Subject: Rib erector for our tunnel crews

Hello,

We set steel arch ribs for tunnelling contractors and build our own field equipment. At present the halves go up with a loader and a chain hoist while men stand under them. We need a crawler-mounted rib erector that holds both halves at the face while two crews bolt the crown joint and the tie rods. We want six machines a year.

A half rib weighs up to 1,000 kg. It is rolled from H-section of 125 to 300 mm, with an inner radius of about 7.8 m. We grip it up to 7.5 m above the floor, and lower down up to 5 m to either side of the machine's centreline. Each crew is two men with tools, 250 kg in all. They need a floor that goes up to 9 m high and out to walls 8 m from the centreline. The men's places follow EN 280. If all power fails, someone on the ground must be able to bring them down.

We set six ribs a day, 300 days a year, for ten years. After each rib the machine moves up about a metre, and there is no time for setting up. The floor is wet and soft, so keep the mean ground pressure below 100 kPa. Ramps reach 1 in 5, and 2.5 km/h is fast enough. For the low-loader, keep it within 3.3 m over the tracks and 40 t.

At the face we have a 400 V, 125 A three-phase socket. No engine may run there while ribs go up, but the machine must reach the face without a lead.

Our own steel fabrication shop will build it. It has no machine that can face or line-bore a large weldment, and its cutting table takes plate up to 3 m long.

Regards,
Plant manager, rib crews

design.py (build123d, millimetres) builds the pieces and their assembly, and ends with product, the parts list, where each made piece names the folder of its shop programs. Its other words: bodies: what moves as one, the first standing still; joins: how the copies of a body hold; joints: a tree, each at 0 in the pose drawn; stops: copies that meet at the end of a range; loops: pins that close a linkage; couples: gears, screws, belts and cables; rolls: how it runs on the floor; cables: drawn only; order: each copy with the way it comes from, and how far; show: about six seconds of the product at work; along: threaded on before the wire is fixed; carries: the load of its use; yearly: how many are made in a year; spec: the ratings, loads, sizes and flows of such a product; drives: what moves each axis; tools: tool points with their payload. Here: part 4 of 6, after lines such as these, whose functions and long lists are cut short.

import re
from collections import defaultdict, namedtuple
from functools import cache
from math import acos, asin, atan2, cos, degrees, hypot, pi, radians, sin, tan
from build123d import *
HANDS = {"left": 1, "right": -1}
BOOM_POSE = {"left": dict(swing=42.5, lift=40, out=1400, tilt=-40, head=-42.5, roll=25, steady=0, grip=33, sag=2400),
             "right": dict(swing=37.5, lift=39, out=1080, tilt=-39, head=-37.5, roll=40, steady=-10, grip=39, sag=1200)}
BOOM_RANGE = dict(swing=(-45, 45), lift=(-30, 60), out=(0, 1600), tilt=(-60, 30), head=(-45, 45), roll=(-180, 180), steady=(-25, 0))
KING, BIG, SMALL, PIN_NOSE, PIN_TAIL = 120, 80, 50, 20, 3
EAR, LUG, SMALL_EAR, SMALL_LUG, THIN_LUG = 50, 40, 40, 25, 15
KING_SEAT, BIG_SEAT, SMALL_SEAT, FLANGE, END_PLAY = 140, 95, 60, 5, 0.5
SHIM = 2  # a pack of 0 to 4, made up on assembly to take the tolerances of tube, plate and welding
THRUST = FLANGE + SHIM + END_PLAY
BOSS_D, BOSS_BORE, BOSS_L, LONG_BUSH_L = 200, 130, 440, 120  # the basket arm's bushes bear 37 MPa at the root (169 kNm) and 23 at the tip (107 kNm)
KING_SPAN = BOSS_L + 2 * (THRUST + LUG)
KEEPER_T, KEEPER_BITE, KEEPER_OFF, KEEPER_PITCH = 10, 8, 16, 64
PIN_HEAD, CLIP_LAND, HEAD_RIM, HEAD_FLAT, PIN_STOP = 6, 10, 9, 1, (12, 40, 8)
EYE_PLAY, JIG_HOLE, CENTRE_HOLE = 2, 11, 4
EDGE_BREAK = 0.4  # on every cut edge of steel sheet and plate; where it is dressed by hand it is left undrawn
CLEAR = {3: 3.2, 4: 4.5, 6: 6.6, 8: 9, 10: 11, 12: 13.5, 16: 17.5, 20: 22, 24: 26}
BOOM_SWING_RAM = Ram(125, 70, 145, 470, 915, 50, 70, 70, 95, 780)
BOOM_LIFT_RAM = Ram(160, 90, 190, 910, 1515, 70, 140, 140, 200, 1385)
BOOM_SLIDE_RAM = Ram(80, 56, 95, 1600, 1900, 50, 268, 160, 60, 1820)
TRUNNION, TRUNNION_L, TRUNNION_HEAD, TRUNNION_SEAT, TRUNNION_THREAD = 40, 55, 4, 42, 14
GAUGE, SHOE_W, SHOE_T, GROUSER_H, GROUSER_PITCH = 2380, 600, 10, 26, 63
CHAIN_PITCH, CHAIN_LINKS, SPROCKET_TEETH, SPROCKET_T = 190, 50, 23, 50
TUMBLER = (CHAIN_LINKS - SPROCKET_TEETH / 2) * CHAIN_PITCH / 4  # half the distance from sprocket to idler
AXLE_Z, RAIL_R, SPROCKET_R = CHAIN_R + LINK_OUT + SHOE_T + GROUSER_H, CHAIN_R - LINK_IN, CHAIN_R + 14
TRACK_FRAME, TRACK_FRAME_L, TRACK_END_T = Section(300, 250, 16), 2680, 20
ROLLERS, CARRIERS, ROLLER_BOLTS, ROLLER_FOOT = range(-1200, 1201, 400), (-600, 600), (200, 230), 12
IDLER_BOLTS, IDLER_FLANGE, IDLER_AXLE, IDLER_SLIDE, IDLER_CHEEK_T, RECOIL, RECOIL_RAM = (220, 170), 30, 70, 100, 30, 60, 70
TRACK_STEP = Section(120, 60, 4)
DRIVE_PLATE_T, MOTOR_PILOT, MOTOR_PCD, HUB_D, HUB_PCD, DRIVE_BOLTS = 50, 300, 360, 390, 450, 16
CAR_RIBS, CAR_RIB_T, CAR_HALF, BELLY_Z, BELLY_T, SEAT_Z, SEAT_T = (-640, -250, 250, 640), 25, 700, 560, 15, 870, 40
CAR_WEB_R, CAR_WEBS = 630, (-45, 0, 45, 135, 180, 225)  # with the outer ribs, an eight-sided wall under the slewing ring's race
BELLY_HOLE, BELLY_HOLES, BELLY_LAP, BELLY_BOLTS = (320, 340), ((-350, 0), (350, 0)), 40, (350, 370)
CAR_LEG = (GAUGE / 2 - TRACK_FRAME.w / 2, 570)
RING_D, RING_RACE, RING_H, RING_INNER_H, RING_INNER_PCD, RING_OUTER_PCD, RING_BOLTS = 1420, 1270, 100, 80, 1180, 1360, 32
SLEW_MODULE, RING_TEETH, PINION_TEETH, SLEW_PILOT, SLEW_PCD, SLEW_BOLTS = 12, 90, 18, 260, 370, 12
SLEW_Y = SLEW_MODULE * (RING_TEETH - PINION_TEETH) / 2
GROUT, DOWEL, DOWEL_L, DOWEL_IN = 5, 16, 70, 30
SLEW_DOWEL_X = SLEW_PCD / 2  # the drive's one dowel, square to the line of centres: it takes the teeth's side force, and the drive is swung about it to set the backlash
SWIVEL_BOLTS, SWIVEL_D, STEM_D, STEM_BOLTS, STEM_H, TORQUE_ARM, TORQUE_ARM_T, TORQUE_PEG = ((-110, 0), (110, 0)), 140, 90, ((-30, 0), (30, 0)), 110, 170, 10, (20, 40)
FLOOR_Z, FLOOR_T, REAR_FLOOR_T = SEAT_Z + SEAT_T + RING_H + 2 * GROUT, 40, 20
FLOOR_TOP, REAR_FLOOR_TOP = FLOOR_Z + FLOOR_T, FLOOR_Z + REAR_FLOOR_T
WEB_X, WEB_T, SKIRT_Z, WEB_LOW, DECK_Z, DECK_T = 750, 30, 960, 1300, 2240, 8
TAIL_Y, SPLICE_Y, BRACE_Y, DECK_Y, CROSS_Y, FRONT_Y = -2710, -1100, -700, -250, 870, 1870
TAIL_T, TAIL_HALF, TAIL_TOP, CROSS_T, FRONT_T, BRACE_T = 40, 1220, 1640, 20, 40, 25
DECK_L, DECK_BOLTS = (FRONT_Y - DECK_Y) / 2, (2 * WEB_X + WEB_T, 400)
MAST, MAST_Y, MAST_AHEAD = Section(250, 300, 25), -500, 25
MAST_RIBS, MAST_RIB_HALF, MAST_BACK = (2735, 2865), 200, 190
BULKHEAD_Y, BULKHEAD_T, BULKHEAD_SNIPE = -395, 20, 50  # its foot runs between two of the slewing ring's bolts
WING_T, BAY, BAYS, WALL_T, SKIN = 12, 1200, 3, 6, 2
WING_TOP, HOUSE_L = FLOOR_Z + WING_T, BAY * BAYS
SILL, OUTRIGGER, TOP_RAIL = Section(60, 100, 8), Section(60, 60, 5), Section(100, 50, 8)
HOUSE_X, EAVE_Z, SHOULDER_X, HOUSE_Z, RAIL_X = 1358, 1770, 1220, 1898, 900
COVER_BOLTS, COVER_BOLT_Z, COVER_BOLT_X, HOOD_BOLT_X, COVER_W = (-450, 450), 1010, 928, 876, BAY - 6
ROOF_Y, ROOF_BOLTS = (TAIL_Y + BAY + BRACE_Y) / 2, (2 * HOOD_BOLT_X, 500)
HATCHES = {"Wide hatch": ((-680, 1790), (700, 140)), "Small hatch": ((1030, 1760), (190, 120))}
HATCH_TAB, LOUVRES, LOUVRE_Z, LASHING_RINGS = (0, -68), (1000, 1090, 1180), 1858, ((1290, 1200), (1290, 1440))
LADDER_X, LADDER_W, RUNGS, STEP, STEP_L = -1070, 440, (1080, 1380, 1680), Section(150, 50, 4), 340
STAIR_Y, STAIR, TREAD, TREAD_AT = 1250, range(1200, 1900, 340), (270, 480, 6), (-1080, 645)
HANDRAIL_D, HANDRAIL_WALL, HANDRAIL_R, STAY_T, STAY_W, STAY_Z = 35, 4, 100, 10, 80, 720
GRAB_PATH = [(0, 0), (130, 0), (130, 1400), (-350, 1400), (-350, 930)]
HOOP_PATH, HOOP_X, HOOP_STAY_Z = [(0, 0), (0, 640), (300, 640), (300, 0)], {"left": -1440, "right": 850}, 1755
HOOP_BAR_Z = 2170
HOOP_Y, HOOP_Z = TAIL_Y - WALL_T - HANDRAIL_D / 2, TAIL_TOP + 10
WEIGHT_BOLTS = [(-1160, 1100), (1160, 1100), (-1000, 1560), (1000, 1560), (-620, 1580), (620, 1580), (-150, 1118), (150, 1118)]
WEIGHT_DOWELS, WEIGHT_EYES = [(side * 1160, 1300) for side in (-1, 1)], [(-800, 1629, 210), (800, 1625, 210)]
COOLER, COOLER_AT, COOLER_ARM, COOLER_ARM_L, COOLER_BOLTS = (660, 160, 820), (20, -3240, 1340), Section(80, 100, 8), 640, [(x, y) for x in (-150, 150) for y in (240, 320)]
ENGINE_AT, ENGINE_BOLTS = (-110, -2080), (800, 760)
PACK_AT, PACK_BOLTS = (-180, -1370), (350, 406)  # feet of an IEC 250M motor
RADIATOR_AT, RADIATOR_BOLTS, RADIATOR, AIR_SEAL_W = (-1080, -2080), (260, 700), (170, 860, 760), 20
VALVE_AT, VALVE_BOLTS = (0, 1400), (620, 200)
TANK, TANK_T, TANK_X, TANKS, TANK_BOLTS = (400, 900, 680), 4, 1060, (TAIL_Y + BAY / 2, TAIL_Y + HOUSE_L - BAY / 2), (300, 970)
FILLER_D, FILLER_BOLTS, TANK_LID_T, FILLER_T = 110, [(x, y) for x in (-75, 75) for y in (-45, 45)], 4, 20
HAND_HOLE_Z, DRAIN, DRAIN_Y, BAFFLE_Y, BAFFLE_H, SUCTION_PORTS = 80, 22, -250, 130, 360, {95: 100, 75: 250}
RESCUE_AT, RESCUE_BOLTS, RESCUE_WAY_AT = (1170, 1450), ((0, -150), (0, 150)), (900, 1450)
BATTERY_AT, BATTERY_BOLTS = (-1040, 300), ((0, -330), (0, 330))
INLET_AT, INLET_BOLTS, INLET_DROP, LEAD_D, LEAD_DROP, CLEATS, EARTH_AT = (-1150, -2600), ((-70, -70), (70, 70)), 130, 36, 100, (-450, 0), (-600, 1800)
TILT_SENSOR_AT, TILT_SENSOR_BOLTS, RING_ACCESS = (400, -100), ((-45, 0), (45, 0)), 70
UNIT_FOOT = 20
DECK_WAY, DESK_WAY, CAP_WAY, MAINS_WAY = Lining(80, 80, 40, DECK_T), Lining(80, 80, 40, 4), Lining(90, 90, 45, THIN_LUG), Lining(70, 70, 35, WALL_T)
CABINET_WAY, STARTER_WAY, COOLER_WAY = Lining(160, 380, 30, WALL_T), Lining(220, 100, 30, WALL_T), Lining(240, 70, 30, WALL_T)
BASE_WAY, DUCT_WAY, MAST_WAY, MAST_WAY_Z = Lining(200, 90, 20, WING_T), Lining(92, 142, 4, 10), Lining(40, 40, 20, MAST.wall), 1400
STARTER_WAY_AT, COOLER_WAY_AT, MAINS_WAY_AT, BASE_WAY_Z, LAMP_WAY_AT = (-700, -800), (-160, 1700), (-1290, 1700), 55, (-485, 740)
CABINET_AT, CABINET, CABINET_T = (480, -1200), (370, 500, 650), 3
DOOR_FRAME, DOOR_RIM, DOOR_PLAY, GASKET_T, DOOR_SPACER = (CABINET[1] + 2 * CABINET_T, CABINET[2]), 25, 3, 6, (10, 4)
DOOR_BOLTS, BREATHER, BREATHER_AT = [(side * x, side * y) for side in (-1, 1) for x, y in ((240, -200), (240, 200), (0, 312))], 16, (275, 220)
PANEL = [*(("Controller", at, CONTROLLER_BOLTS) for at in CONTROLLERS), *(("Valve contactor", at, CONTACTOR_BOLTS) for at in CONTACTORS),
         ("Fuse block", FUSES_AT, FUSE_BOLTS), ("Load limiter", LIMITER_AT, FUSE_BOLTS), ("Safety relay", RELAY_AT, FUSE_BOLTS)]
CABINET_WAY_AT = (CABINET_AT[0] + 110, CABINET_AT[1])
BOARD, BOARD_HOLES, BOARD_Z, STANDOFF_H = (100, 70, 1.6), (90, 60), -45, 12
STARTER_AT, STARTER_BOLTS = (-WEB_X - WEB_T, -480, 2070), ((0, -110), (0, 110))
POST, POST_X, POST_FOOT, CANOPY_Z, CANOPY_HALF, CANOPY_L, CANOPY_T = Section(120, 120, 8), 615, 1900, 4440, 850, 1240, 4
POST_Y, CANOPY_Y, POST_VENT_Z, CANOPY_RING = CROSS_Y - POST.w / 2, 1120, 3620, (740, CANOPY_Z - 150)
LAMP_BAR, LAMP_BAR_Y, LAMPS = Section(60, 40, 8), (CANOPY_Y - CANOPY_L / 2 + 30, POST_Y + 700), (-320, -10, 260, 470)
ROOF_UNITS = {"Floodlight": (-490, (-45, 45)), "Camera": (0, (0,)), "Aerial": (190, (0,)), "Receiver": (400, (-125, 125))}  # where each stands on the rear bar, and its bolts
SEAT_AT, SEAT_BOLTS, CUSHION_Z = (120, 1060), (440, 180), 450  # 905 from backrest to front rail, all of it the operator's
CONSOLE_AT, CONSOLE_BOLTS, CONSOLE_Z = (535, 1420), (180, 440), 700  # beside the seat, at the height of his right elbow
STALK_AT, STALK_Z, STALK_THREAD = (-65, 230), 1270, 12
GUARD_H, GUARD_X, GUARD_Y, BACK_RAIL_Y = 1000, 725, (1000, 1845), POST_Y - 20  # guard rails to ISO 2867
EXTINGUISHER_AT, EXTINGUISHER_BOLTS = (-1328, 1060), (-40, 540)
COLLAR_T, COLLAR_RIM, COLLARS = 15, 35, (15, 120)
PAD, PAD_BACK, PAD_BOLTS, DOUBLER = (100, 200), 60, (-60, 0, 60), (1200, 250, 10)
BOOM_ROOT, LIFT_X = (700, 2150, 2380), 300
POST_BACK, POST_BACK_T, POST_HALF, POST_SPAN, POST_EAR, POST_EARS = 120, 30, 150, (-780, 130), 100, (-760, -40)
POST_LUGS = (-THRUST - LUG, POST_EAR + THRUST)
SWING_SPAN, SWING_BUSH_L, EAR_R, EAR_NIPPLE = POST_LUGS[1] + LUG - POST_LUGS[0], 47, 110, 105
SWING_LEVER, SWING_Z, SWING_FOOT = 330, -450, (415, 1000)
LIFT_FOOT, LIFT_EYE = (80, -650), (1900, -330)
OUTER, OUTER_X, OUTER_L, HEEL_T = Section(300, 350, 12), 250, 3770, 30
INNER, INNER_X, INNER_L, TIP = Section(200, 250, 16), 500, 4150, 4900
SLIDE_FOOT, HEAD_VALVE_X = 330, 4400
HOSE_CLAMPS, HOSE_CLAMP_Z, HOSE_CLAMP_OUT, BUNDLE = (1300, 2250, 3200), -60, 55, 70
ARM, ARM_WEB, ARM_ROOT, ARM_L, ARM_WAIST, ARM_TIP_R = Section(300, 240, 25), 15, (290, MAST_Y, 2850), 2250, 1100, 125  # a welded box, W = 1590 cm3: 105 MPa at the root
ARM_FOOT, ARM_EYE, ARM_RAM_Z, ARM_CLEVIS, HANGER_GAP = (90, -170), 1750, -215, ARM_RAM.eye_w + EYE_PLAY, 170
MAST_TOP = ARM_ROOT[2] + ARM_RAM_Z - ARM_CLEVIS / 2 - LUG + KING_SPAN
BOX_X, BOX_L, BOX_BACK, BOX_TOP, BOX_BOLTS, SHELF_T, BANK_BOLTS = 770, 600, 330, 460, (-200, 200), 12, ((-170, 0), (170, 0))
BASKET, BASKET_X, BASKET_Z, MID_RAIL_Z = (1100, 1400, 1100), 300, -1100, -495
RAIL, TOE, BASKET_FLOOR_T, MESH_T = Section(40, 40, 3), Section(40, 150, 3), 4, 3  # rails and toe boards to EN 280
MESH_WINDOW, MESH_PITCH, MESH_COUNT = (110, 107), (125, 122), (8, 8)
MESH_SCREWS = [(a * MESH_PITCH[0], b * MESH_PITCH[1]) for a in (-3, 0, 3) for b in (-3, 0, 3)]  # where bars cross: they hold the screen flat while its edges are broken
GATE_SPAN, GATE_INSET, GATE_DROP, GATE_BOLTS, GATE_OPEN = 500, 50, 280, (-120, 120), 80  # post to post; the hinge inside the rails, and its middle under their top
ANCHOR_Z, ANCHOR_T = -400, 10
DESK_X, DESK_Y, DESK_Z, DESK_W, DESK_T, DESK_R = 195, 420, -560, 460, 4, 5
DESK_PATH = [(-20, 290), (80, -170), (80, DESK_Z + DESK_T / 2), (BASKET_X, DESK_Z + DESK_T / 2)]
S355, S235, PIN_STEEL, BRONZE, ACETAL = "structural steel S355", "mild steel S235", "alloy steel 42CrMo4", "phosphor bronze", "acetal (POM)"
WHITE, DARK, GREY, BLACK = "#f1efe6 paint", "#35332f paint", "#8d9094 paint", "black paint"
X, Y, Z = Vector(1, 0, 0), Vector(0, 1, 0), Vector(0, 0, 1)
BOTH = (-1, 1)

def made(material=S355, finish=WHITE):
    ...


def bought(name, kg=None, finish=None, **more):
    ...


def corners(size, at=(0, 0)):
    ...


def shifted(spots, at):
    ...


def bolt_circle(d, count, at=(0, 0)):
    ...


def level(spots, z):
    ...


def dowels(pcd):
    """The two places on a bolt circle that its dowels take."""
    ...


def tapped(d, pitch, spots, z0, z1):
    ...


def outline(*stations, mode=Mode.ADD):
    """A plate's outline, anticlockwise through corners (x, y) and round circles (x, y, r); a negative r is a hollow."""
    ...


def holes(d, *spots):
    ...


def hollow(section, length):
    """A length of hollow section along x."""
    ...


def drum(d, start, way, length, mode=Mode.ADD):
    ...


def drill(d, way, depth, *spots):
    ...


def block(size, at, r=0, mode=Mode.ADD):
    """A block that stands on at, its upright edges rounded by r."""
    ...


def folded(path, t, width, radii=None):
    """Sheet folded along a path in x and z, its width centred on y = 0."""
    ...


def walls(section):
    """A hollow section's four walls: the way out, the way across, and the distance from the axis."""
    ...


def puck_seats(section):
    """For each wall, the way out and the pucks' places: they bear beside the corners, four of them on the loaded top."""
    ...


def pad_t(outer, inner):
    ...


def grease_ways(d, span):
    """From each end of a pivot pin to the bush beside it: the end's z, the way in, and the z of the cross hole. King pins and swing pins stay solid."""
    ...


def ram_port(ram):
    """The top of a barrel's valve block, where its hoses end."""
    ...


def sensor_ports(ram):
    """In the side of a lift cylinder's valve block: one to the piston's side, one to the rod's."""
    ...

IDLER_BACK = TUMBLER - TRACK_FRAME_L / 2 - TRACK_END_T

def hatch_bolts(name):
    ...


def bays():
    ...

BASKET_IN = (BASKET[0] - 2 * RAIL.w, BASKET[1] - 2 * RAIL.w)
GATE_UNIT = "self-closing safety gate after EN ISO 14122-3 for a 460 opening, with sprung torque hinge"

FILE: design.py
@bought(GATE_UNIT, 2, WHITE, threads=[{"male": False, "d": 8, "pitch": 1.25, "from": [0, RAIL.w / 2 - GATE_INSET, z], "to": [0, -19, z]} for z in GATE_BOLTS])
def make_gate_hinge():
    with BuildPart() as part:
        back = RAIL.w / 2 - GATE_INSET
        block((RAIL.w, 11, 390), (0, back + 5.5, -195))
        for z in fork(360, 15):
            block((RAIL.w, 68, 15), (0, back + 34, z), 12)
        drum(16, (0, 0, -180), Z, 360)
        drum(10, Vector(30, 9, -180).rotate(Axis.Z, GATE_OPEN), Z, 360)  # the stop
        drill(8, Y, 11, *[(0, back, z) for z in GATE_BOLTS])
    return part.part


@bought(GATE_UNIT, 5, WHITE)
def make_gate():
    with BuildPart() as part:
        with BuildSketch(Plane.XZ):
            with Locations((GATE_SPAN / 2 + 5, 0)):
                RectangleRounded(GATE_SPAN - 80, 2 * GATE_DROP - 10, 70)
                RectangleRounded(GATE_SPAN - 130, 2 * GATE_DROP - 60, 45, mode=Mode.SUBTRACT)
        extrude(amount=12.5, both=True)
        drum(34, (0, 0, -179.8), Z, 359.6)
        block((50, 8, 340), (25, 0, -170))
        block((50, GATE_INSET - RAIL.w / 2, 60), (GATE_SPAN - 20, (RAIL.w / 2 - GATE_INSET) / 2, -30), 4)  # the striker
        drill(16.2, Z, 360, (0, 0, -180))
    return part.part


@made()
def make_harness_anchor():
    """One for each man's lanyard."""
    with BuildPart() as part:
        with BuildSketch():
            outline((0, -45), (35, 0, 30), (0, 45))
            holes(32, (35, 0))
        extrude(amount=ANCHOR_T)
    return part.part


@made(S235)
def make_long_toe_board():
    with BuildPart() as part:
        hollow(TOE, BASKET_IN[1])
    return part.part


@made(S235)
def make_short_toe_board():
    with BuildPart() as part:
        hollow(TOE, BASKET_IN[0])
    return part.part


@made(S235)
def make_basket_floor():
    with BuildPart() as part:
        with BuildSketch():
            RectangleRounded(*BASKET[:2], 6)
            holes(30, *corners((800, 1100)))  # drains
        extrude(amount=BASKET_FLOOR_T)
    return part.part


@made(S235)
def make_basket_screen():
    """The men take hold of its bars, so these are chamfered on both faces."""
    with BuildPart() as part:
        with BuildSketch():
            Rectangle(BASKET[0] - RAIL.w, BASKET[2] - RAIL.w)
            with GridLocations(*MESH_PITCH, *MESH_COUNT):
                Rectangle(*MESH_WINDOW, mode=Mode.SUBTRACT)
        extrude(amount=MESH_T)
        chamfer(part.edges().filter_by(Plane.XY), EDGE_BREAK)
        drill(CLEAR[4], Z, MESH_T, *level(MESH_SCREWS, 0))
    return part.part


@made(S235)
def make_desk():
    """The basket's control desk with its raised shield."""
    with BuildPart() as part:
        folded(DESK_PATH, DESK_T, DESK_W, [DESK_R] * 2)
        drill(CLEAR[12], Z, DESK_T, *[(DESK_X, y, DESK_Z) for y, _ in BANK_BOLTS])
        drill(80, Z, DESK_T, (DESK_X, 0, DESK_Z))
    return part.part


@made(S235)
def make_desk_end():
    with BuildPart() as part:
        with BuildSketch():
            outline((70, DESK_Z - 8), (BASKET_X, DESK_Z - 8), (BASKET_X, BASKET_Z + BASKET[2]), (40, BASKET_Z + BASKET[2]), (70, -170))
        extrude(amount=DESK_T)
    return part.part


@bought("basket control box 24 V with six levers, foot-switch input, 5 degree tilt switch and two-channel stop button", 6, GREY, threads=tapped(10, 1.5, BANK_BOLTS, 0, 15))
def make_basket_control():
    with BuildPart() as part:
        block((390, 130, 15), (0, 0, 0), 10)
        block((280, 120, 300), (0, 0, 10), 10)
        with Locations((0, -25, 360)), GridLocations(42, 0, 6, 1):
            Cylinder(8, 100)
        drum(44, (0, 30, 310), Z, 35)
        drill(10, Z, 15, *level(BANK_BOLTS, 0))
    return part.part


# ---- Layout: where each copy stands, what holds it, and when it goes in

places, bodies, benches = defaultdict(list), {}, {}
joins, joints, stops, loops, couples, drives, tools, carries, cables, order = [], [], [], [], [], [], [], [], [], []


def seat(at, out, toward=None):
    """A place whose z points out of a face."""
    return Location(Plane(at, x_dir=toward, z_dir=out))


def flat(z, t=0, hand=1, at=(0, 0)):
    """A plate lying on height z; turned over for the other hand."""
    return seat((*at, z + t * (hand < 0)), Z * hand, X)


def across(x, t=0, hand=1, at=(0, 0)):
    """A plate square to x, from x on; turned over for the other hand."""
    return seat((x + t * (hand < 0), *at), X * hand, Y * hand)


def upright(y, t, hand=1, at=(0, 0)):
    """A plate square to y, from y on; turned over for the other hand."""
    return seat((at[0], y + t * (hand > 0), at[1]), Y * -hand, X * hand)


def along(start, way, up=Z):
    """A section that runs from start."""
    return seat(start, up, way)


def fork(gap, t):
    """Where two plates begin that have a gap between them."""
    return (-gap / 2 - t, gap / 2)


def lining_name(way):
    return f"Grommet {way.w}x{way.t}" if way.w == 2 * way.r else f"Edge trim {way.w}x{way.h}"


class Link:
    """A body that moves as one. It is built on a bench of its own until bring() sets it onto another."""

    def __init__(self, name, frame=Location(), body=None, host=None):
        self.name, self.frame, self.body, self.host, self.bench = name, frame, body or name, host, []
        bodies.setdefault(self.body, [])

    @property
    def steps(self):
        return self.host.steps if self.host else self.bench

    def point(self, at):
        return (self.frame * Pos(Vector(at))).position

    def way(self, way):
        return self.point(way) - self.point((0, 0, 0))

    def moves(self, path):
        if len(path) > 1:
            return {"path": [self.way(move) for move in path]}
        return {"from": self.way(path[0]).normalized(), "travel": path[0].length} if path else {}

    def place(self, piece, place):
        places[piece].append(self.frame * place)
        bodies[self.body].append(f"{piece}-{len(places[piece])}")
        return bodies[self.body][-1]

    def own(self, piece):
        return [copy for copy in bodies[self.body] if copy.rpartition("-")[0] == piece]

    def put(self, piece, place, *path, **held):
        """One copy, with its way out and its joins, such as weld=[copies]."""
        copy = self.place(piece, place)
        self.steps.append({"put": [copy], **self.moves(path)})
        benches[copy] = self.steps
        joins.extend([copy, other, kind] for kind, others in held.items() for other in others)
        return copy

    def unit(self, copies, *path):
        self.steps.append({"put": copies, **self.moves(path)})
        return copies

    def bring(self, host, *path):
        host.steps.extend([{"group": self.name, "steps": self.bench}, {"put": ["@" + self.name], **self.moves(path)}])
        self.host = host

    def bolts(self, size, out, spots, *then):
        """Grade 8.8, and 10.9 from M16 up; all go in with threadlocker."""
        self.unit([self.place(f"Bolt {size}", seat(spot, out)) for spot in spots], out * (int(size.split("x")[1]) + 10), *then)

    def dowel(self, into, out, spots, *then):
        for spot in spots:
            self.put("Dowel", seat(Vector(spot) - out * DOWEL_IN, out), out * (DOWEL_L + 60), *then, press=[into])

    def bush(self, size, ear, at, out):
        """A bush, and the shims that stick to its flange with grease until the pin is in."""
        d, length = {"Long": (KING, LONG_BUSH_L), "Swing": (BIG, SWING_BUSH_L), "Big": (BIG, EAR), "Small": (SMALL, SMALL_EAR)}[size]
        self.put(f"{size} bush", seat(at, out), out * (length + 20), press=[ear])
        self.put(f"Shim {d}", seat(Vector(at) + out * FLANGE, out), out * 60)

    def line(self, way, wall, at, out, toward=X):
        self.put(lining_name(way), seat(at, out, toward), out * (way.t + 10), glue=[wall])

    def trunnions(self, section, at):
        for side in BOTH:
            out = Y * side
            self.put("Trunnion pin", seat(at + out * section.w / 2, out), out * (TRUNNION_L + 20))
            self.put("Trunnion screw", seat(at + out * (section.w / 2 + TRUNNION_HEAD), out), out * 80)

    def pivot(self, d, span, middle, out, keeper):
        """A pivot pin with its keeper plate and grease nipples."""
        face = Vector(middle) + out * span / 2
        self.put(f"Pivot pin {d}x{span:g}", seat(face, out, keeper), out * (span + 20))
        spot = face + keeper * (d / 2 + KEEPER_OFF)
        self.put("Keeper", seat(spot, out, keeper), keeper * 12, out * 60)
        self.bolts("M12x25", out, [spot + out * KEEPER_T + out.cross(keeper) * side * KEEPER_PITCH / 2 for side in BOTH])
        for end, way, _ in grease_ways(d, span):
            self.put("Grease nipple", seat(face + out * end, out * -way.Z), out * -way.Z * 20)

    def tube_pin(self, d, span, middle, out, *then, clip=()):
        head = seat(Vector(middle) + out * span / 2, out)
        pin = self.put(f"Eye pin {d}x{span:g}", head, out * (span + 20), *then)
        self.put(f"Shim {d}", head * Pos(0, 0, -span - SHIM), out * -20, *clip)
        self.put(f"Circlip {d}", head * Pos(0, 0, -span - SHIM - END_PLAY), out * -20, *clip, snap=[pin])
        return head

    def eye_pin(self, d, span, middle, out, lug, *then, clip=()):
        """A cylinder's pin with its grease nipple. Its stop is welded on with the lug that lies under its head."""
        head = self.tube_pin(d, span, middle, out, *then, clip=clip)
        self.put("Grease nipple", head * Pos(0, 0, PIN_HEAD), out * 20, *then)
        stop, bench = self.place("Pin stop", head * Pos(d / 2 + HEAD_FLAT + END_PLAY, 0, 0)), benches[lug]
        bench.insert([step.get("put") for step in bench].index([lug]) + 1, {"put": [stop], **self.moves([out * 40, *then])})
        joins.append([stop, lug, "weld"])

    def gate(self, name, place, far_post):
        """A gate on the post behind place; it opens inward, and its spring shuts it against the far post."""
        leaf = Link(name, self.frame * place)
        hinge, swings = self.place("Gate hinge", place), leaf.place("Gate", Pos())
        self.steps.append({"put": [hinge, swings], "path": [leaf.way((-40, 60, 0)), Z * 700]})
        fixing = Link(f"{name} hinge", leaf.frame, self.body, self)
        fixing.bolts("M8x50", -Y, [(0, -GATE_INSET - RAIL.w / 2, z) for z in GATE_BOLTS])
        leaf.joint(name, "hinge", self, Z, (0, GATE_OPEN))
        joints[-1]["holds_by"] = [hinge, swings]
        stops.extend({"joint": name, "at": at, "between": [swings, other]} for at, other in ((0, far_post), (GATE_OPEN, hinge)))

    def joint(self, name, kind, on, axis, limits=None, now=0, at=(0, 0, 0)):
        joints.append({"name": name, "type": kind, "on": on.body, "moves": self.body, "at": self.point(at), "axis": self.way(axis)})
        if limits:
            joints[-1]["range"] = [limit - now for limit in limits]


def drive(joint, by, rated, speed):
    """Rated at 21 MPa: a cylinder at its shortest lever, on the side that lifts the load or else on its weaker one.
    The peak is what it holds until the port reliefs open; a cylinder's "brake" is its counterbalance valve"""
    drives.append({"joint": joint, "by": by, "rated": rated, "peak": round(1.2 * rated), "speed": speed, "brake": True})


def cylinder(joint, kind, base, foot, link, eye, axis, path, rated=None, speed=None, fitted_to=None):
    """The cylinder that works a hinge or, without a rating, is worked by it. Foot, pin axis and way out are in the base's frame, the eye in the link's."""
    start, end, pin = base.point(foot), link.point(eye), base.way(axis)
    ahead = (end - start).normalized()
    tube = Link(f"{joint} barrel", seat(start, ahead.cross(pin), ahead), host=fitted_to or base)
    piston = Link(f"{joint} rod", seat(end, ahead.cross(pin), ahead))
    copies = [tube.place(f"{kind} barrel", Pos()), piston.place(f"{kind} rod", Pos())]
    (fitted_to or base).steps.append({"put": copies, **base.moves(path)})
    if rated:
        drive(joint, copies, rated, speed)
    tube.joint(f"{joint} foot", "hinge", base, Y)
    piston.joint(f"{joint} stroke", "slide", tube, X)
    loops.append({"between": [piston.body, link.body], "at": end, "axis": pin})
    return tube


def weigh(tube, ram):
    """The load limiter's two transducers on a lift cylinder."""
    tube.unit([tube.place("Pressure sensor", seat(port, Y)) for port in sensor_ports(ram)], Y * 300)
    for port in sensor_ports(ram):
        hose(6, WIRE, tube, port + Y * 58, port + Vector(0, 95, 30), port + Vector(0, 60, 80), ram_port(ram) + Vector(0, 30, 50), ram_port(ram) + Y * 30)


def mouth_pads(link, section, end, z, piece, t, bolt):
    for out, side, far in walls(section):
        spot = Vector(end - PAD_BACK, 0, z) + out * far
        link.put(piece, seat(spot - out * (section.wall + t), out, X), X * 140, out * 30, side * -400)
        link.bolts(bolt, out, [spot + side * v for v in PAD_BOLTS])


def tail_pucks(link, section, start, piece):
    for out, spots in puck_seats(section):
        link.unit([link.place(piece, seat(spot + Vector(start), out)) for spot in spots], out * 50)


def build_undercarriage():
    car = Link("undercarriage")
    top = car.put("Ring seat", flat(SEAT_Z))
    ribs = [car.put("Car rib", upright(y - CAR_RIB_T / 2, CAR_RIB_T), Z * -600, weld=[top]) for y in CAR_RIBS]
    webs = [car.put("Car web", Rot(0, 0, angle) * across(CAR_WEB_R - CAR_RIB_T / 2, at=(0, BELLY_Z)), Z * -600, weld=[top]) for angle in CAR_WEBS]
    car.put("Belly plate", flat(BELLY_Z - BELLY_T), Z * -300, weld=ribs + webs)
    for side in BOTH:
        x, slope = side * GAUGE / 2, Vector(side * (CAR_LEG[0] - CAR_HALF), 0, CAR_LEG[1] - SEAT_Z)
        frame = car.put("Track frame", along((x, -TRACK_FRAME_L / 2, AXLE_Z), Y), X * side * 300, weld=ribs)
        car.put("Leg plate", seat((side * CAR_HALF, 0, SEAT_Z), slope.cross(Y * side), slope), X * side * 700, weld=ribs)
        for end, y in zip(BOTH, fork(TRACK_FRAME_L, TRACK_END_T)):
            car.put("Track frame end", upright(y, TRACK_END_T, at=(x, AXLE_Z)), Y * end * 100, weld=[frame])
        for offset in fork(TRACK_FRAME.w, IDLER_CHEEK_T):
            car.put("Idler cheek", across(x + offset, at=(TUMBLER, AXLE_Z)), Y * 600, weld=[frame])
        car.put("Drive plate", across(fork(2 * CAR_LEG[0] - 2 * DRIVE_PLATE_T, DRIVE_PLATE_T)[side > 0], at=(-TUMBLER, AXLE_Z)), Y * -700, weld=[frame])
    car.put("Track step", along((-(GAUGE + TRACK_FRAME.w + TRACK_STEP.w) / 2 - IDLER_CHEEK_T, STAIR_Y - STEP_L / 2, AXLE_Z), Y), X * -200, weld=car.own("Idler cheek")[:1])
    for name, hand in HANDS.items():
        out, x = X * -hand, -hand * GAUGE / 2
        for piece, stations, way in (("Track roller", ROLLERS, -Z), ("Carrier roller", CARRIERS, Z)):
            feet = [Vector(x, y, AXLE_Z) + way * TRACK_FRAME.h / 2 for y in stations]
            car.unit([car.place(piece, seat(foot, -way, X)) for foot in feet], out * 400)
            car.bolts("M16x30", way, [foot + way * ROLLER_FOOT + Vector(spot) for foot in feet for spot in corners(ROLLER_BOLTS)])
        yoke, idler = [Link(f"{name} {piece}", Pos(x, TUMBLER, AXLE_Z)) for piece in ("idler yoke", "idler")]
        spring, slider, wheel = car.unit([car.place("Recoil unit", yoke.frame), yoke.place("Idler yoke", Pos()), idler.place("Idler", Pos())], Y * 700)
        car.bolts("M16x50", Y, [(u, TUMBLER - IDLER_BACK + IDLER_FLANGE, z) for u, z in corners(IDLER_BOLTS, (x, AXLE_Z))])
        yoke.joint(f"{name} recoil", "slide", car, Y, (-RECOIL, 0))
        joints[-1]["holds_by"] = [spring, slider]
        idler.joint(f"{name} idler", "hinge", yoke, -X)
        hub = Link(f"{name} sprocket", seat((-hand * CAR_LEG[0], -TUMBLER, AXLE_Z), out, Y * -hand), host=car)
        drive(f"{name} track", car.unit([car.place("Travel motor", hub.frame), hub.place("Travel hub", Pos())], out * 600), 30000, 85)  # in the low range; the high one gives 3 km/h
        for spot in level(bolt_circle(MOTOR_PCD, DRIVE_BOLTS), -DRIVE_PLATE_T):
            car.bolts("M20x80", -out, [hub.point(spot)])
        sprocket = hub.put("Sprocket", flat((TRACK_FRAME.w - SPROCKET_T) / 2), Z * 400)
        hub.bolts("M20x80", Z, level(bolt_circle(HUB_PCD, DRIVE_BOLTS), (TRACK_FRAME.w + SPROCKET_T) / 2))
        hub.joint(f"{name} track", "hinge", car, Z * hand, at=(0, 0, TRACK_FRAME.w / 2))
        track = car.place("Track", Pos(x, 0, AXLE_Z))
        car.steps.append({"put": [track], "in_place": "wound"})  # laid round the wheels open, and closed by its master pin
        stops.extend({"joint": f"{name} recoil", "at": at, "between": pair} for at, pair in ((-RECOIL, [slider, spring]), (0, [wheel, track])))
        couples.append({"follows": f"{name} idler", "drive": f"{name} track", "between": [wheel, sprocket], "belt": track})  # a link chain: idler and sprocket have one pitch radius, whatever their rims measure
    return car


def guard_heights():
    return [DECK_Z + DECK_T + z for z in (GUARD_H / 2 + RAIL.h, GUARD_H - RAIL.h / 2)]


def build_frame():
    """The upper frame's weldment, with the house's skeleton and the canopy."""
    house = Link("house")
    floor = house.put("Front floor", flat(FLOOR_Z))
    rear_floor = house.put("Rear floor", flat(FLOOR_Z), Y * -100, weld=[floor])
    mast = house.put("Mast", along((0, MAST_Y + MAST_AHEAD, FLOOR_TOP), Z, Y), Z * 100, weld=[floor])
    webs = [house.put("Front web", across(x), X * side * 100, weld=[floor]) for side, x in zip(BOTH, fork(2 * WEB_X, WEB_T))]
    tails = [house.put("Rear web", across(x), X * side * 100, weld=[rear_floor, web]) for side, x, web in zip(BOTH, fork(2 * WEB_X, WEB_T), webs)]
    cross = house.put("Cross plate", upright(CROSS_Y, CROSS_T), Z * 1300, weld=[floor, *webs])
    front = house.put("Front plate", upright(FRONT_Y, FRONT_T), Y * 100, weld=[floor, *webs])
    tail = house.put("Tail plate", upright(TAIL_Y - TAIL_T, TAIL_T), Y * -100, weld=[rear_floor, *tails])
    bulkheads = [house.put("Mast bulkhead", upright(BULKHEAD_Y, BULKHEAD_T, side), Z * 2200, weld=[floor, mast, web]) for side, web in zip(BOTH, webs)]
    house.put("Mast brace", flat(DECK_Z - BRACE_T), Z * 900, weld=[mast, *webs, *bulkheads])
    house.put("Mast shelf", flat(MAST_TOP - KING_SPAN, at=(0, MAST_Y)), Z * 600, weld=[mast])
    house.put("Mast lug", flat(ARM_ROOT[2] + ARM_RAM_Z + ARM_CLEVIS / 2), Y * 300, weld=[mast])
    for z in MAST_RIBS:
        house.put("Mast rib", flat(z, at=(0, MAST_Y)), Y * -200, weld=[mast])
    house.put("Mast plate", flat(MAST_TOP - LUG, at=(0, MAST_Y)), Z * 100, weld=[mast])
    for x in CLEATS:
        house.put("Cable cleat", seat((x, INLET_AT[1], FLOOR_Z), -Z, X), Z * -100, weld=[rear_floor])
    house.put("Torque peg", across(-TORQUE_PEG[0] / 2, at=(TORQUE_ARM, FLOOR_TOP)), Z * 1300, weld=[floor])
    wall = house.put("Rear wall", upright(TAIL_Y - WALL_T, WALL_T), Y * -100, weld=[tail])
    for x, z in LASHING_RINGS:
        house.put("Lashing ring", seat((x, TAIL_Y - WALL_T, z), -Y, X), Y * -100, weld=[wall])
    for z in [BOOM_ROOT[2] + ear + lug for ear in POST_EARS for lug in POST_LUGS]:
        left = house.put("Boom lug", flat(z, at=(-BOOM_ROOT[0], BOOM_ROOT[1])), Y * 400, weld=[front])
        house.put("Boom lug", seat((*BOOM_ROOT[:2], z + LUG), -Z, -X), Y * 400, weld=[front, left])
    beams = []
    for (name, hand), web, rear_web in zip(HANDS.items(), webs, tails):
        side, out = -hand, X * -hand
        for z in fork(BOOM_SWING_RAM.foot_w + EYE_PLAY, SMALL_LUG):
            foot = (side * SWING_FOOT[0], SWING_FOOT[1], BOOM_ROOT[2] + SWING_Z + z + SMALL_LUG * (side < 0))
            house.put("Swing lug", seat(foot, Z * side, out), Z * 900, weld=[cross, web, front])
        house.put("Cooler arm", along((COOLER_AT[0] + side * COOLER_BOLTS[-1][0], TAIL_Y - TAIL_T, COOLER_AT[2] - COOLER_ARM.h / 2), -Y), Y * -700, weld=[tail])
        riggers = [house.put("Outrigger", along((side * (WEB_X + WEB_T), y, FLOOR_Z - OUTRIGGER.h / 2), out), Z * -200, weld=[rear_web if y < SPLICE_Y else web]) for y in bays()]
        wings = [house.put(piece, flat(FLOOR_Z, WING_T) if hand > 0 else seat((0, 0, WING_TOP), -Z, -X), out * 700, weld=[plate, rigger])
                 for piece, plate, rigger in (("Rear wing", rear_web, riggers[0]), ("Front wing", web, riggers[2]))]
        sill = house.put("Sill", along((side * (HOUSE_X - SILL.w / 2), TAIL_Y + HOUSE_L * (hand > 0), SKIRT_Z + SILL.h / 2), Y * side), out * 200, weld=[*wings, wall])
        post = house.put("House post", along((side * RAIL_X, BRACE_Y + 250, WING_TOP), Z, Y), Z * 1300, weld=[wings[1]])
        rail = house.put(f"{name.capitalize()} top rail", along((side * RAIL_X, TAIL_Y, HOUSE_Z - TOP_RAIL.h / 2), Y), Z * 500, weld=[wall, post])
        house.put("Gutter strip", flat(HOUSE_Z - 20, at=(min(side * (WEB_X + WEB_T), side * (RAIL_X - TOP_RAIL.w / 2)), BRACE_Y)), Z * 500, weld=[web, rail])
        end = house.put("Front wall" if hand > 0 else "Pump wall", upright(TAIL_Y + HOUSE_L, WALL_T, side), out * 700, weld=[web, rail, sill])
        face = TAIL_Y + HOUSE_L + WALL_T
        hoop = house.put("Hoop rail", upright(HOOP_Y, 0, at=(HOOP_X[name], HOOP_Z)), Y * -200, weld=[wall])
        if hand > 0:
            house.put("Rail stay", flat(HOOP_STAY_Z, at=(HOOP_X[name] + HANDRAIL_D / 2, TAIL_Y - WALL_T - STAY_W / 2)), Y * -200, weld=[wall, hoop])
            house.put("Rail plug", seat((HOOP_X[name], HOOP_Y, HOOP_Z), -Z), Z * -20, out * 200, press=[hoop])
            for z in RUNGS:
                house.put("Step", along((LADDER_X - STEP_L / 2, face + STEP.w / 2, z), X), out * 700, weld=[end])
            for x in (LADDER_X - LADDER_W / 2, LADDER_X + LADDER_W / 2)[::-1]:
                grab = house.put("Grab rail", across(x, at=(face, FLOOR_Z)), Y * 100, Z * 1500, weld=[end])
                house.put("Rail stay", across(x - STAY_T / 2, at=(face, FLOOR_Z + STAY_Z)), Z * 300, out * 900, weld=[end, grab])
                house.put("Rail plug", seat((x, face + GRAB_PATH[-1][0], FLOOR_Z + GRAB_PATH[-1][1]), -Z), Z * -20, Y * -100, out * 900, press=[grab])
            for z in STAIR:
                house.put("Step", along((-WEB_X - WEB_T - STEP.w / 2, STAIR_Y - STEP_L / 2, z), Y), out * 700, weld=[web])
            for edge, y in zip(BOTH, fork(RADIATOR[1] + 4, WALL_T)):
                baffle = house.put("Air baffle", upright(RADIATOR_AT[1] + y, WALL_T), Z * 900, weld=[wings[0], sill])
                house.line(MAINS_WAY, baffle, (MAINS_WAY_AT[0], RADIATOR_AT[1] + y + WALL_T * (edge > 0), MAINS_WAY_AT[1]), Y * edge)
        else:
            house.put("Hoop bar", upright(HOOP_Y - STAY_T / 2, STAY_T, at=(HOOP_X[name] + HANDRAIL_D / 2, HOOP_BAR_Z)), Y * -200, weld=[hoop])
            house.line(MAINS_WAY, end, (RESCUE_WAY_AT[0], face, RESCUE_WAY_AT[1]), Y)
        house.line(MAST_WAY, mast, (side * MAST.w / 2, MAST_Y + MAST_AHEAD, MAST_WAY_Z), out, Y)
        pillar = house.put("Canopy post", along((side * POST_X, POST_Y, POST_FOOT), Z, Y), Z * 500, weld=[cross])
        beams.append(house.put("Canopy beam", along((side * POST_X, CANOPY_Y - CANOPY_L / 2, CANOPY_Z - POST.h / 2), Y), Z * 200, weld=[pillar]))
    for z in guard_heights():
        house.put("Back rail", along((POST.w / 2 - POST_X, BACK_RAIL_Y, z), X), Y * -200, Z * 2000, weld=house.own("Canopy post"))
    for y in LAMP_BAR_Y:
        house.put("Lamp bar", along((POST.w / 2 - POST_X, y, CANOPY_Z - LAMP_BAR.h / 2), X), Z * 200, weld=beams)
    roof = house.put("Canopy", Pos(0, CANOPY_Y, CANOPY_Z), Z * 200, weld=beams)
    for side, beam in zip(BOTH, beams):
        gussets = [house.put("Canopy gusset", upright(CANOPY_Y + y, WALL_T, side, (0, CANOPY_Z)), Y * end * 100, weld=[beam, roof]) for end, y in zip(BOTH, fork(CANOPY_L, WALL_T))]
        house.put("Lashing ring", seat((side * CANOPY_RING[0], CANOPY_Y - CANOPY_L / 2 - WALL_T, CANOPY_RING[1]), -Y, X), Y * -100, weld=gussets[:1])
    return house


def fit_slew(car, house):
    top, floor, bed = "Ring seat-1", "Front floor-1", SEAT_Z + SEAT_T
    car.put("Lower ring bed", flat(bed), glue=[top])
    car.steps[-1]["in_place"] = "poured"
    ring = car.unit([car.place("Slewing ring inner", flat(bed + GROUT)), house.place("Slewing ring outer", flat(bed + GROUT))], Z * 400)
    car.bolts("M24x120", Z, level(bolt_circle(RING_INNER_PCD, RING_BOLTS), bed + GROUT + RING_INNER_H))  # their tips stay 5 inside the seat
    car.dowel(top, Z, level(dowels(RING_INNER_PCD), bed))
    grout = house.place("Upper ring bed", flat(FLOOR_Z - GROUT))
    car.steps.append({"put": [grout], "in_place": "poured"})
    joins.append([grout, ring[1], "glue"])
    house.bring(car, Z * 400)
    spots = level(bolt_circle(RING_OUTER_PCD, RING_BOLTS), FLOOR_TOP)
    house.bolts("M24x80", Z, [spot for spot in spots if spot[1] > DECK_Y], Z * 1300, X * 2000)
    house.bolts("M24x80", Z, [spot for spot in spots if BULKHEAD_Y < spot[1] < DECK_Y], Y * 400, Z * 1300, X * 2000)
    house.bolts("M24x80", Z, [spot for spot in spots if spot[1] < BULKHEAD_Y], Y * -500, Z * 3600)
    house.dowel(floor, Z, level(dowels(RING_OUTER_PCD), FLOOR_Z - GROUT))
    house.joint("slew", "hinge", car, Z, at=(0, 0, bed + GROUT + RING_H / 2))
    car.unit([car.place("Swivel body", flat(BELLY_Z - BELLY_T)), house.place("Swivel stem", flat(FLOOR_TOP + STEM_H))], Z * -650)
    car.bolts("M12x35", -Z, level(SWIVEL_BOLTS, BELLY_Z - BELLY_T - UNIT_FOOT))
    for at in BELLY_HOLES:
        car.put("Belly cover", flat(BELLY_Z - BELLY_T - WALL_T, at=at), Z * -200)
        car.bolts("M10x20", -Z, level(corners(BELLY_BOLTS, at), BELLY_Z - BELLY_T - WALL_T))
    house.put("Torque arm", flat(FLOOR_TOP + STEM_H), Z * 1300)
    house.bolts("M10x25", Z, level(STEM_BOLTS, FLOOR_TOP + STEM_H + TORQUE_ARM_T))
    pinion = Link("slew pinion", Pos(0, SLEW_Y, FLOOR_TOP))
    motor = house.unit([house.place("Slew motor", pinion.frame), pinion.place("Slew pinion", Pos())], Z * 1500, X * 2000)
    house.bolts("M20x60", Z, level(bolt_circle(SLEW_PCD, SLEW_BOLTS, (0, SLEW_Y)), FLOOR_TOP + 30), Z * 1300, X * 2000)
    house.dowel(floor, Z, [(SLEW_DOWEL_X, SLEW_Y, FLOOR_TOP)])
    pinion.joint("slew pinion", "hinge", house, Z)
    couples.append({"follows": "slew pinion", "drive": "slew", "ratio": -RING_TEETH / PINION_TEETH, "between": [motor[1], ring[0]]})
    drive("slew", motor, 60000, 3)  # set by its spool's stroke stops: 0.65 m/s at a basket 12.4 m out, where EN 280 allows 0.7

def fill_house(house):
    house.dowel("Tail plate-1", -Y, [(x, TAIL_Y - TAIL_T, z) for x, z in WEIGHT_DOWELS])
    house.put("Counterweight", upright(TAIL_Y - TAIL_T, 0), Y * -800)
    house.bolts("M24x80", Y, [(x, TAIL_Y, z) for x, z in WEIGHT_BOLTS])
    hoisted, slid = [Z * 1800], [Z * 34, X * -900]
    for piece, at, z, spots, size, way in (
            ("Oil cooler", COOLER_AT[:2], COOLER_AT[2], COOLER_BOLTS, "M8x30", hoisted),
            ("Power pack", PACK_AT, REAR_FLOOR_TOP, corners(PACK_BOLTS), "M16x40", hoisted),
            ("Engine", ENGINE_AT, REAR_FLOOR_TOP, corners(ENGINE_BOLTS), "M16x40", hoisted),
            ("Battery", BATTERY_AT, WING_TOP, BATTERY_BOLTS, "M12x35", slid),
            ("Main valve", VALVE_AT, FLOOR_TOP, corners(VALVE_BOLTS), "M12x35", hoisted)):
        house.put(piece, flat(z, at=at), *way)
        for spot in spots:
            house.bolts(size, Z, level(shifted([spot], at), z + UNIT_FOOT), Vector(spot).normalized() * 100, *way)
    radiator = house.put("Radiator", flat(WING_TOP, at=RADIATOR_AT), X * -55, *slid)
    for x, y in corners(RADIATOR_BOLTS):
        house.bolts("M12x35", Z, level(shifted([(x, y)], RADIATOR_AT), WING_TOP + UNIT_FOOT), *[Y * y / 2] * (x > 0), X * -900)
    house.put("Air seal", flat(WING_TOP + UNIT_FOOT + RADIATOR[2], at=(RADIATOR_AT[0] - (RADIATOR[0] - AIR_SEAL_W) / 2, RADIATOR_AT[1])), Z * 200, glue=[radiator])
    pump = Link("rescue pump", seat((RESCUE_AT[0], TAIL_Y + HOUSE_L + WALL_T, RESCUE_AT[1]), Y, -X), house.body, house)
    pump.put("Rescue pump", Pos(), Z * 200)
    pump.bolts("M8x16", Z, level(RESCUE_BOLTS, 8))
    house.put("Tilt sensor", flat(FLOOR_TOP, at=TILT_SENSOR_AT), *hoisted)
    house.bolts("M8x16", Z, level(shifted(TILT_SENSOR_BOLTS, TILT_SENSOR_AT), FLOOR_TOP + 6), *hoisted)
    house.put("Mains inlet", flat(FLOOR_Z, at=INLET_AT), Z * -100, X * -600)
    for x, y in INLET_BOLTS:
        house.bolts("M12x25", -Z, level(shifted([(x, y)], INLET_AT), FLOOR_Z - 12), Y * y / 4, Z * -500)
    house.bolts("M10x16", -X, [(-WEB_X - WEB_T, *EARTH_AT)], X * -900)  # the frame's earth bolt
    for name, y, outlet in zip(("oil tank", "fuel tank"), TANKS, ("Suction unit", "Tank cover")):
        tank = Link(name, Pos(TANK_X, y, WING_TOP + WING_T), house.body)
        floor = tank.put("Tank floor", flat(-WING_T))
        sides = [tank.put("Tank side", across(x), Z * 100, weld=[floor]) for x in fork(TANK[0] - 2 * TANK_T, TANK_T)]
        ends = [tank.put("Tank end", upright(v, TANK_T), Z * 800, weld=[floor, *sides]) for v in fork(TANK[1] - 2 * TANK_T, TANK_T)]
        tank.put("Tank baffle", upright(BAFFLE_Y, TANK_T), Z * 800, weld=[floor, *sides])
        lid = tank.put("Tank lid", flat(TANK[2]), Z * 100, weld=sides + ends)
        faces = [flat(TANK[2] + TANK_LID_T), *(seat((0, end * TANK[1] / 2, HAND_HOLE_Z), Y * end, X * -end) for end in BOTH)]
        ports = [Link(f"{name} port", tank.frame * face, house.body, tank) for face in faces]
        for port, wall in zip(ports, (lid, *ends)):
            port.put("Filler flange", Pos(), Z * 100, weld=[wall])
        for port, piece in zip(ports, ("Tank head", "Tank cover", outlet)):
            port.put(piece, flat(FILLER_T), Z * 700)
            port.bolts("M10x25", Z, level(FILLER_BOLTS, FILLER_T + 10))
        tank.bring(house, Z * 34, X * 700)
        tank.bolts("M12x25", Z, level(corners(TANK_BOLTS), 0), Z * 230, X * 900)
        tank.put("Drain plug", seat((0, DRAIN_Y, -WING_T), -Z), Z * -40)


def close_house(house):
    """Covers and cabinets."""
    roof = Link("roof", body=house.body)
    plate = roof.put("House roof", flat(HOUSE_Z))
    box = Link("cabinet", upright(CABINET_AT[1], 0, at=(CABINET_AT[0], HOUSE_Z + WALL_T + CABINET[2] / 2)), house.body, roof)
    shell = box.put("Cabinet", Pos(), Y * 100, weld=[plate])
    top = box.put("Cabinet top", seat((CABINET[0] / 2 + 5, CABINET[2] / 2, 0), Y, X), Y * 100, weld=[shell])
    wall = Link("cabinet wall", box.frame * seat((CABINET_T / 2, 0, 0), X, -Z), house.body, roof)
    mouth = Link("cabinet mouth", box.frame * seat((CABINET[0] + WALL_T, 0, 0), X, -Z), house.body, roof)
    rim = mouth.put("Cabinet frame", flat(-WALL_T), Z * 100, weld=[plate, shell, top])
    box.put("Breather", flat((CABINET[1] + CABINET_T) / 2, at=BREATHER_AT), Z * 30, press=[shell])
    for way, at in ((CABINET_WAY, CABINET_WAY_AT), (STARTER_WAY, STARTER_WAY_AT)):
        roof.line(way, plate, (*at, HOUSE_Z), -Z)
    spots = corners(BOARD_HOLES, (0, BOARD_Z))
    for spot in spots:
        wall.put("Standoff", flat(-CABINET_T, at=spot), Z * -30, press=[shell])
    wall.put("Stop board", flat(STANDOFF_H - CABINET_T, at=(0, BOARD_Z)), Z * 450)
    wall.unit([wall.place("Board screw", flat(STANDOFF_H - CABINET_T + BOARD[2], at=spot)) for spot in spots], Z * 20)
    for piece, at, bolts in PANEL:
        wall.put(piece, flat(0, at=at), Z * 450)
        wall.bolts("M6x16", Z, [(at[0], at[1] + v, 6) for v in bolts], Z * 450)
        wall.unit([wall.place("Nut M6", seat((at[0], at[1] + v, -CABINET_T), -Z)) for v in bolts], Z * -30)
    mouth.put("Door gasket", Pos(), Z * 100, glue=[rim])
    mouth.unit([mouth.place("Door spacer", flat(0, at=spot)) for spot in DOOR_BOLTS], Z * 100)
    box.put("Cabinet door", Pos(), X * 100)
    mouth.bolts("M6x16", Z, level(DOOR_BOLTS, DOOR_SPACER[1] + CABINET_T))
    roof.bring(house, Z * 100, Y * -200, Z * 1200)
    house.bolts("M8x16", Z, level(corners(ROOF_BOLTS, (0, ROOF_Y)), HOUSE_Z + WALL_T))
    hood = Link("hood", Pos(0, bays()[0], 0), house.body)
    skin = hood.put("Hood", Pos())
    for end, y in zip(BOTH, fork(COVER_W - 2 * SKIN, SKIN)):
        hood.put("Hood end", upright(y, SKIN), Y * end * 100, weld=[skin])
    hood.bring(house, Z * 800)
    hood.bolts("M8x12", Z, [(side * HOOD_BOLT_X, y, HOUSE_Z + SKIN) for side in BOTH for y in COVER_BOLTS])
    for side in BOTH:
        covers = house.unit([house.place("Grille cover" if (side, y) == (-1, bays()[0]) else "Side cover", seat((0, y, 0), Z, X * side)) for y in bays()], X * side * 600)
        if side < 0:
            house.put("Tread plate", flat(HOUSE_Z + SKIN, at=TREAD_AT), Z * 100, weld=covers[-1:])
        for cover, y in zip(covers, bays()):
            house.put("Cover plug", flat(HOUSE_Z + SKIN, at=(side * TANK_X, y)), Z * 30, press=[cover])  # its bead, which grips under the sheet, is left undrawn
        house.bolts("M8x12", Z, [(side * COVER_BOLT_X, y + v, HOUSE_Z + SKIN) for y in bays() for v in COVER_BOLTS])
        house.bolts("M8x12", X * side, [(side * (HOUSE_X + SKIN), y + v, COVER_BOLT_Z) for y in bays() for v in COVER_BOLTS])
    back = TAIL_Y - WALL_T
    for way, (x, z) in ((COOLER_WAY, COOLER_WAY_AT), (MAINS_WAY, MAINS_WAY_AT)):
        house.line(way, "Rear wall-1", (x, back, z), -Y)
    for name, (at, _) in HATCHES.items():
        house.put(name, upright(back - CABINET_T, CABINET_T, at=at), Y * -100)
        house.bolts("M6x10", -Y, [(x, back - CABINET_T, z) for x, z in shifted(hatch_bolts(name), at)])
    house.put("Extinguisher", Pos(EXTINGUISHER_AT[0], back, EXTINGUISHER_AT[1]), X * -300)
    house.bolts("M6x12", -Y, [(EXTINGUISHER_AT[0], back - 5, EXTINGUISHER_AT[1] + z) for z in EXTINGUISHER_BOLTS])
    house.put("Starter", Pos(STARTER_AT), X * -700)
    house.bolts("M10x25", -X, [(STARTER_AT[0] - 10, y, z) for y, z in shifted(STARTER_BOLTS, STARTER_AT[1:])])


def fit_station(house):
    """Deck, guard rails, seat, console and lamps."""
    top, deck, station = DECK_Z + DECK_T, Link("deck", body=house.body), Link("station", body=house.body)
    deck.line(DECK_WAY, deck.put("Deck plate", flat(DECK_Z)), (*LAMP_WAY_AT, DECK_Z), -Z)
    deck.bring(house, Z * 100, Y * -70, X * 2600)
    floor, (rear, front), latch = station.put("Station plate", flat(DECK_Z)), GUARD_Y, GUARD_Y[0] + GATE_SPAN
    spots = [(-GUARD_X, rear), (-GUARD_X, latch), (-GUARD_X, front), (GUARD_X, front), (GUARD_X, rear)]
    posts = [station.put("Deck post", along((*spot, top + GUARD_H), -Z, Y), Z * 100, weld=[floor]) for spot in spots]
    station.put("Deck toe board", along((GUARD_X, rear + RAIL.w / 2, top + TOE.h / 2), Y), X * 100, weld=[floor, *posts[3:]])
    for z in guard_heights():
        for n, (piece, way) in enumerate((("Corner rail", Y), ("Front rail", X), ("Side rail", -Y)), 1):
            station.put(piece, along(Vector(*spots[n], z) + way * RAIL.w / 2, way), Z * 600, weld=posts[n:n + 2])
    for piece, at, bolts in (("Console", CONSOLE_AT, CONSOLE_BOLTS), ("Seat", SEAT_AT, SEAT_BOLTS)):
        station.line(DECK_WAY, floor, (*at, DECK_Z), -Z)
        station.put(piece, flat(top, at=at), Z * (GUARD_H + 100))
        station.bolts("M8x30", Z, level(corners(bolts, at), top + UNIT_FOOT))
    station.put("Warning lamp", flat(top + STALK_Z, at=shifted([STALK_AT], CONSOLE_AT)[0]), Z * 100)
    station.bring(house, Z * 300, Y * 70, X * 2600)
    for end in BOTH:
        house.bolts("M10x25", Z, level(corners(DECK_BOLTS, (0, POST_Y + end * DECK_L / 2)), top))
    house.gate("deck gate", seat((GATE_INSET - GUARD_X, rear, top + GUARD_H - GATE_DROP), -Z, Y), posts[1])  # it folds back beside the seat, away from the foot space
    spots = [(x, LAMP_BAR_Y[1]) for x in LAMPS]
    house.unit([house.place("Work lamp", flat(CANOPY_Z - LAMP_BAR.h, at=spot)) for spot in spots], Z * -300)
    house.bolts("M8x16", -Z, level(spots, CANOPY_Z - LAMP_BAR.h - 5))
    for piece, (x, bolts) in ROOF_UNITS.items():
        house.put(piece, Pos(x, LAMP_BAR_Y[0], CANOPY_Z + CANOPY_T), Z * 400)
        house.bolts("M8x20", Z, [(x + v, LAMP_BAR_Y[0], CANOPY_Z + CANOPY_T + 5) for v in bolts])


def build_boom(house, name):
    """Swing post and telescope of a catcher boom."""
    hand, pose, limits = HANDS[name], BOOM_POSE[name], BOOM_RANGE
    post = Link(f"{name} swing post", Pos(-hand * BOOM_ROOT[0], *BOOM_ROOT[1:]) * Rot(0, 0, 90 + hand * pose["swing"]))
    back = post.put("Post back", across(POST_BACK))
    ears = [post.put("Post ear", flat(z, POST_EAR, hand), X * -300, weld=[back]) for z in POST_EARS]
    clevis = BOOM_SWING_RAM.eye_w + EYE_PLAY
    levers = [post.put("Post lever", flat(SWING_Z + z, SMALL_LUG, -hand), X * -300, weld=[back]) for z in fork(clevis, SMALL_LUG)]
    gap = BOOM_LIFT_RAM.foot_w + EYE_PLAY
    cheeks = [post.put("Post cheek", upright(y, EAR, at=(LIFT_X, 0)), X * 400, weld=[back]) for y in fork(gap, EAR)]
    for side, cheek in zip(BOTH, cheeks):
        post.bush("Big", cheek, (LIFT_X, side * (gap / 2 + EAR), 0), Y * side)
    outboard = X.rotate(Axis.Z, hand * EAR_NIPPLE)
    for ear, z in zip(ears, POST_EARS):
        post.bush("Swing", ear, (0, 0, z), -Z)
        post.bush("Swing", ear, (0, 0, z + POST_EAR), Z)
        post.put("Grease nipple", seat(outboard * EAR_R + Z * (z + POST_EAR / 2), outboard), outboard * 80)
    post.joint(f"{name} boom swing", "hinge", house, Z * hand, limits["swing"], pose["swing"])
    foot, eye = (-hand * SWING_FOOT[0], SWING_FOOT[1], BOOM_ROOT[2] + SWING_Z), (0, -hand * SWING_LEVER, SWING_Z)
    rams = {"swing": cylinder(f"{name} boom swing", "Boom swing", house, foot, post, eye, Z * hand, [(post.point(eye) - Vector(foot)) * 1.3], 39000, 6)}
    house.eye_pin(BOOM_SWING_RAM.pin, clevis + 2 * SMALL_LUG, foot, Z, house.own("Swing lug")[2 - hand], Z * 600)
    post.bring(house, (X * 800).rotate(Axis.Z, -hand * pose["swing"]))
    for z, out in zip(POST_EARS, (-Z, Z)):
        house.pivot(BIG, SWING_SPAN, post.point((0, 0, z + POST_LUGS[0] + SWING_SPAN / 2)), out, -Y)
    post.eye_pin(BOOM_SWING_RAM.pin, clevis + 2 * SMALL_LUG, eye, Z, levers[1])

    outer = Link(f"{name} outer boom", post.frame * Pos(LIFT_X, 0, 0) * Rot(0, -pose["lift"], 0))
    tube = outer.put("Outer tube", Pos(OUTER_X, 0, 0))
    heel = outer.put("Boom heel", across(OUTER_X - HEEL_T), X * -100, weld=[tube])
    straddle = gap + 2 * (EAR + THRUST)
    for y in fork(straddle, LUG):
        outer.put("Boom foot", upright(y, LUG), X * -400, weld=[heel])
    doubler = outer.put("Doubler", flat(-OUTER.h / 2 - DOUBLER[2], at=(LIFT_EYE[0] + 280, 0)), Z * -100, weld=[tube])
    lugs = [outer.put("Lift lug", upright(y, LUG, at=LIFT_EYE), Z * -300, weld=[doubler]) for y in fork(gap, LUG)]
    for x in HOSE_CLAMPS:
        outer.put("Hose clamp", seat((x, -hand * OUTER.w / 2, HOSE_CLAMP_Z), Y * -hand, X), Y * -hand * 100, weld=[tube])
    for x in COLLARS[::-1]:
        outer.put("Outer collar", across(OUTER_X + OUTER_L - x), X * 200, weld=[tube])

    inner = Link(f"{name} inner boom", outer.frame * Pos(pose["out"], 0, 0))
    tube = inner.put("Inner tube", Pos(INNER_X, 0, 0))
    for side, y in zip(BOTH, fork(INNER.w, SMALL_LUG)):
        inner.put("Head cheek", upright(y, SMALL_LUG, at=(TIP, 0)), Y * side * 100, weld=[tube])
    ram = inner.unit([outer.place("Boom slide barrel", Pos(SLIDE_FOOT, 0, 0)), inner.place("Boom slide rod", Pos(SLIDE_FOOT + BOOM_SLIDE_RAM.closed, 0, 0))], X * -2000)
    inner.tube_pin(BOOM_SLIDE_RAM.pin, INNER.w, (SLIDE_FOOT + BOOM_SLIDE_RAM.closed, 0, 0), Y * hand)
    inner.put("Valve bank", Pos(HEAD_VALVE_X, 0, INNER.h / 2), Z * 200)
    inner.bolts("M10x25", Z, level(shifted(BANK_BOLTS, (HEAD_VALVE_X, 0)), INNER.h / 2 + 10))
    tail_pucks(inner, INNER, (INNER_X, 0, 0), "Thick puck")
    inner.bring(outer, X * 4000)
    outer.tube_pin(BOOM_SLIDE_RAM.pin, OUTER.w, (SLIDE_FOOT, 0, 0), Y * hand)
    mouth_pads(outer, OUTER, OUTER_X + OUTER_L, 0, "Thick pad", pad_t(OUTER, INNER), "M8x35")
    outer.bring(house, X * 600)
    outer.pivot(BIG, straddle + 2 * LUG, (0, 0, 0), Y * -hand, X)
    outer.joint(f"{name} boom lift", "hinge", post, -Y, limits["lift"], pose["lift"])
    inner.joint(f"{name} boom telescope", "slide", outer, X, limits["out"], pose["out"], at=(OUTER_X + OUTER_L - pose["out"], 0, 0))
    drive(f"{name} boom telescope", ram, 53000, 150)  # its valve section limits the push to 11 MPa, against buckling
    foot, eye = (LIFT_X + LIFT_FOOT[0], 0, LIFT_FOOT[1]), (LIFT_EYE[0], 0, LIFT_EYE[1])
    rams["lift"] = cylinder(f"{name} boom lift", "Boom lift", post, foot, outer, eye, -Y, [Vector(500, 0, -300)], 220000, 5)  # 270 kNm level, 220 at 40 degrees, 160 at 60, where the load asks 120
    post.eye_pin(BOOM_LIFT_RAM.pin, gap + 2 * EAR, foot, Y * -hand, cheeks[hand < 0])
    outer.eye_pin(BOOM_LIFT_RAM.pin, gap + 2 * LUG, eye, Y * hand, lugs[hand > 0])
    weigh(rams["lift"], BOOM_LIFT_RAM)
    return post, outer, inner, rams
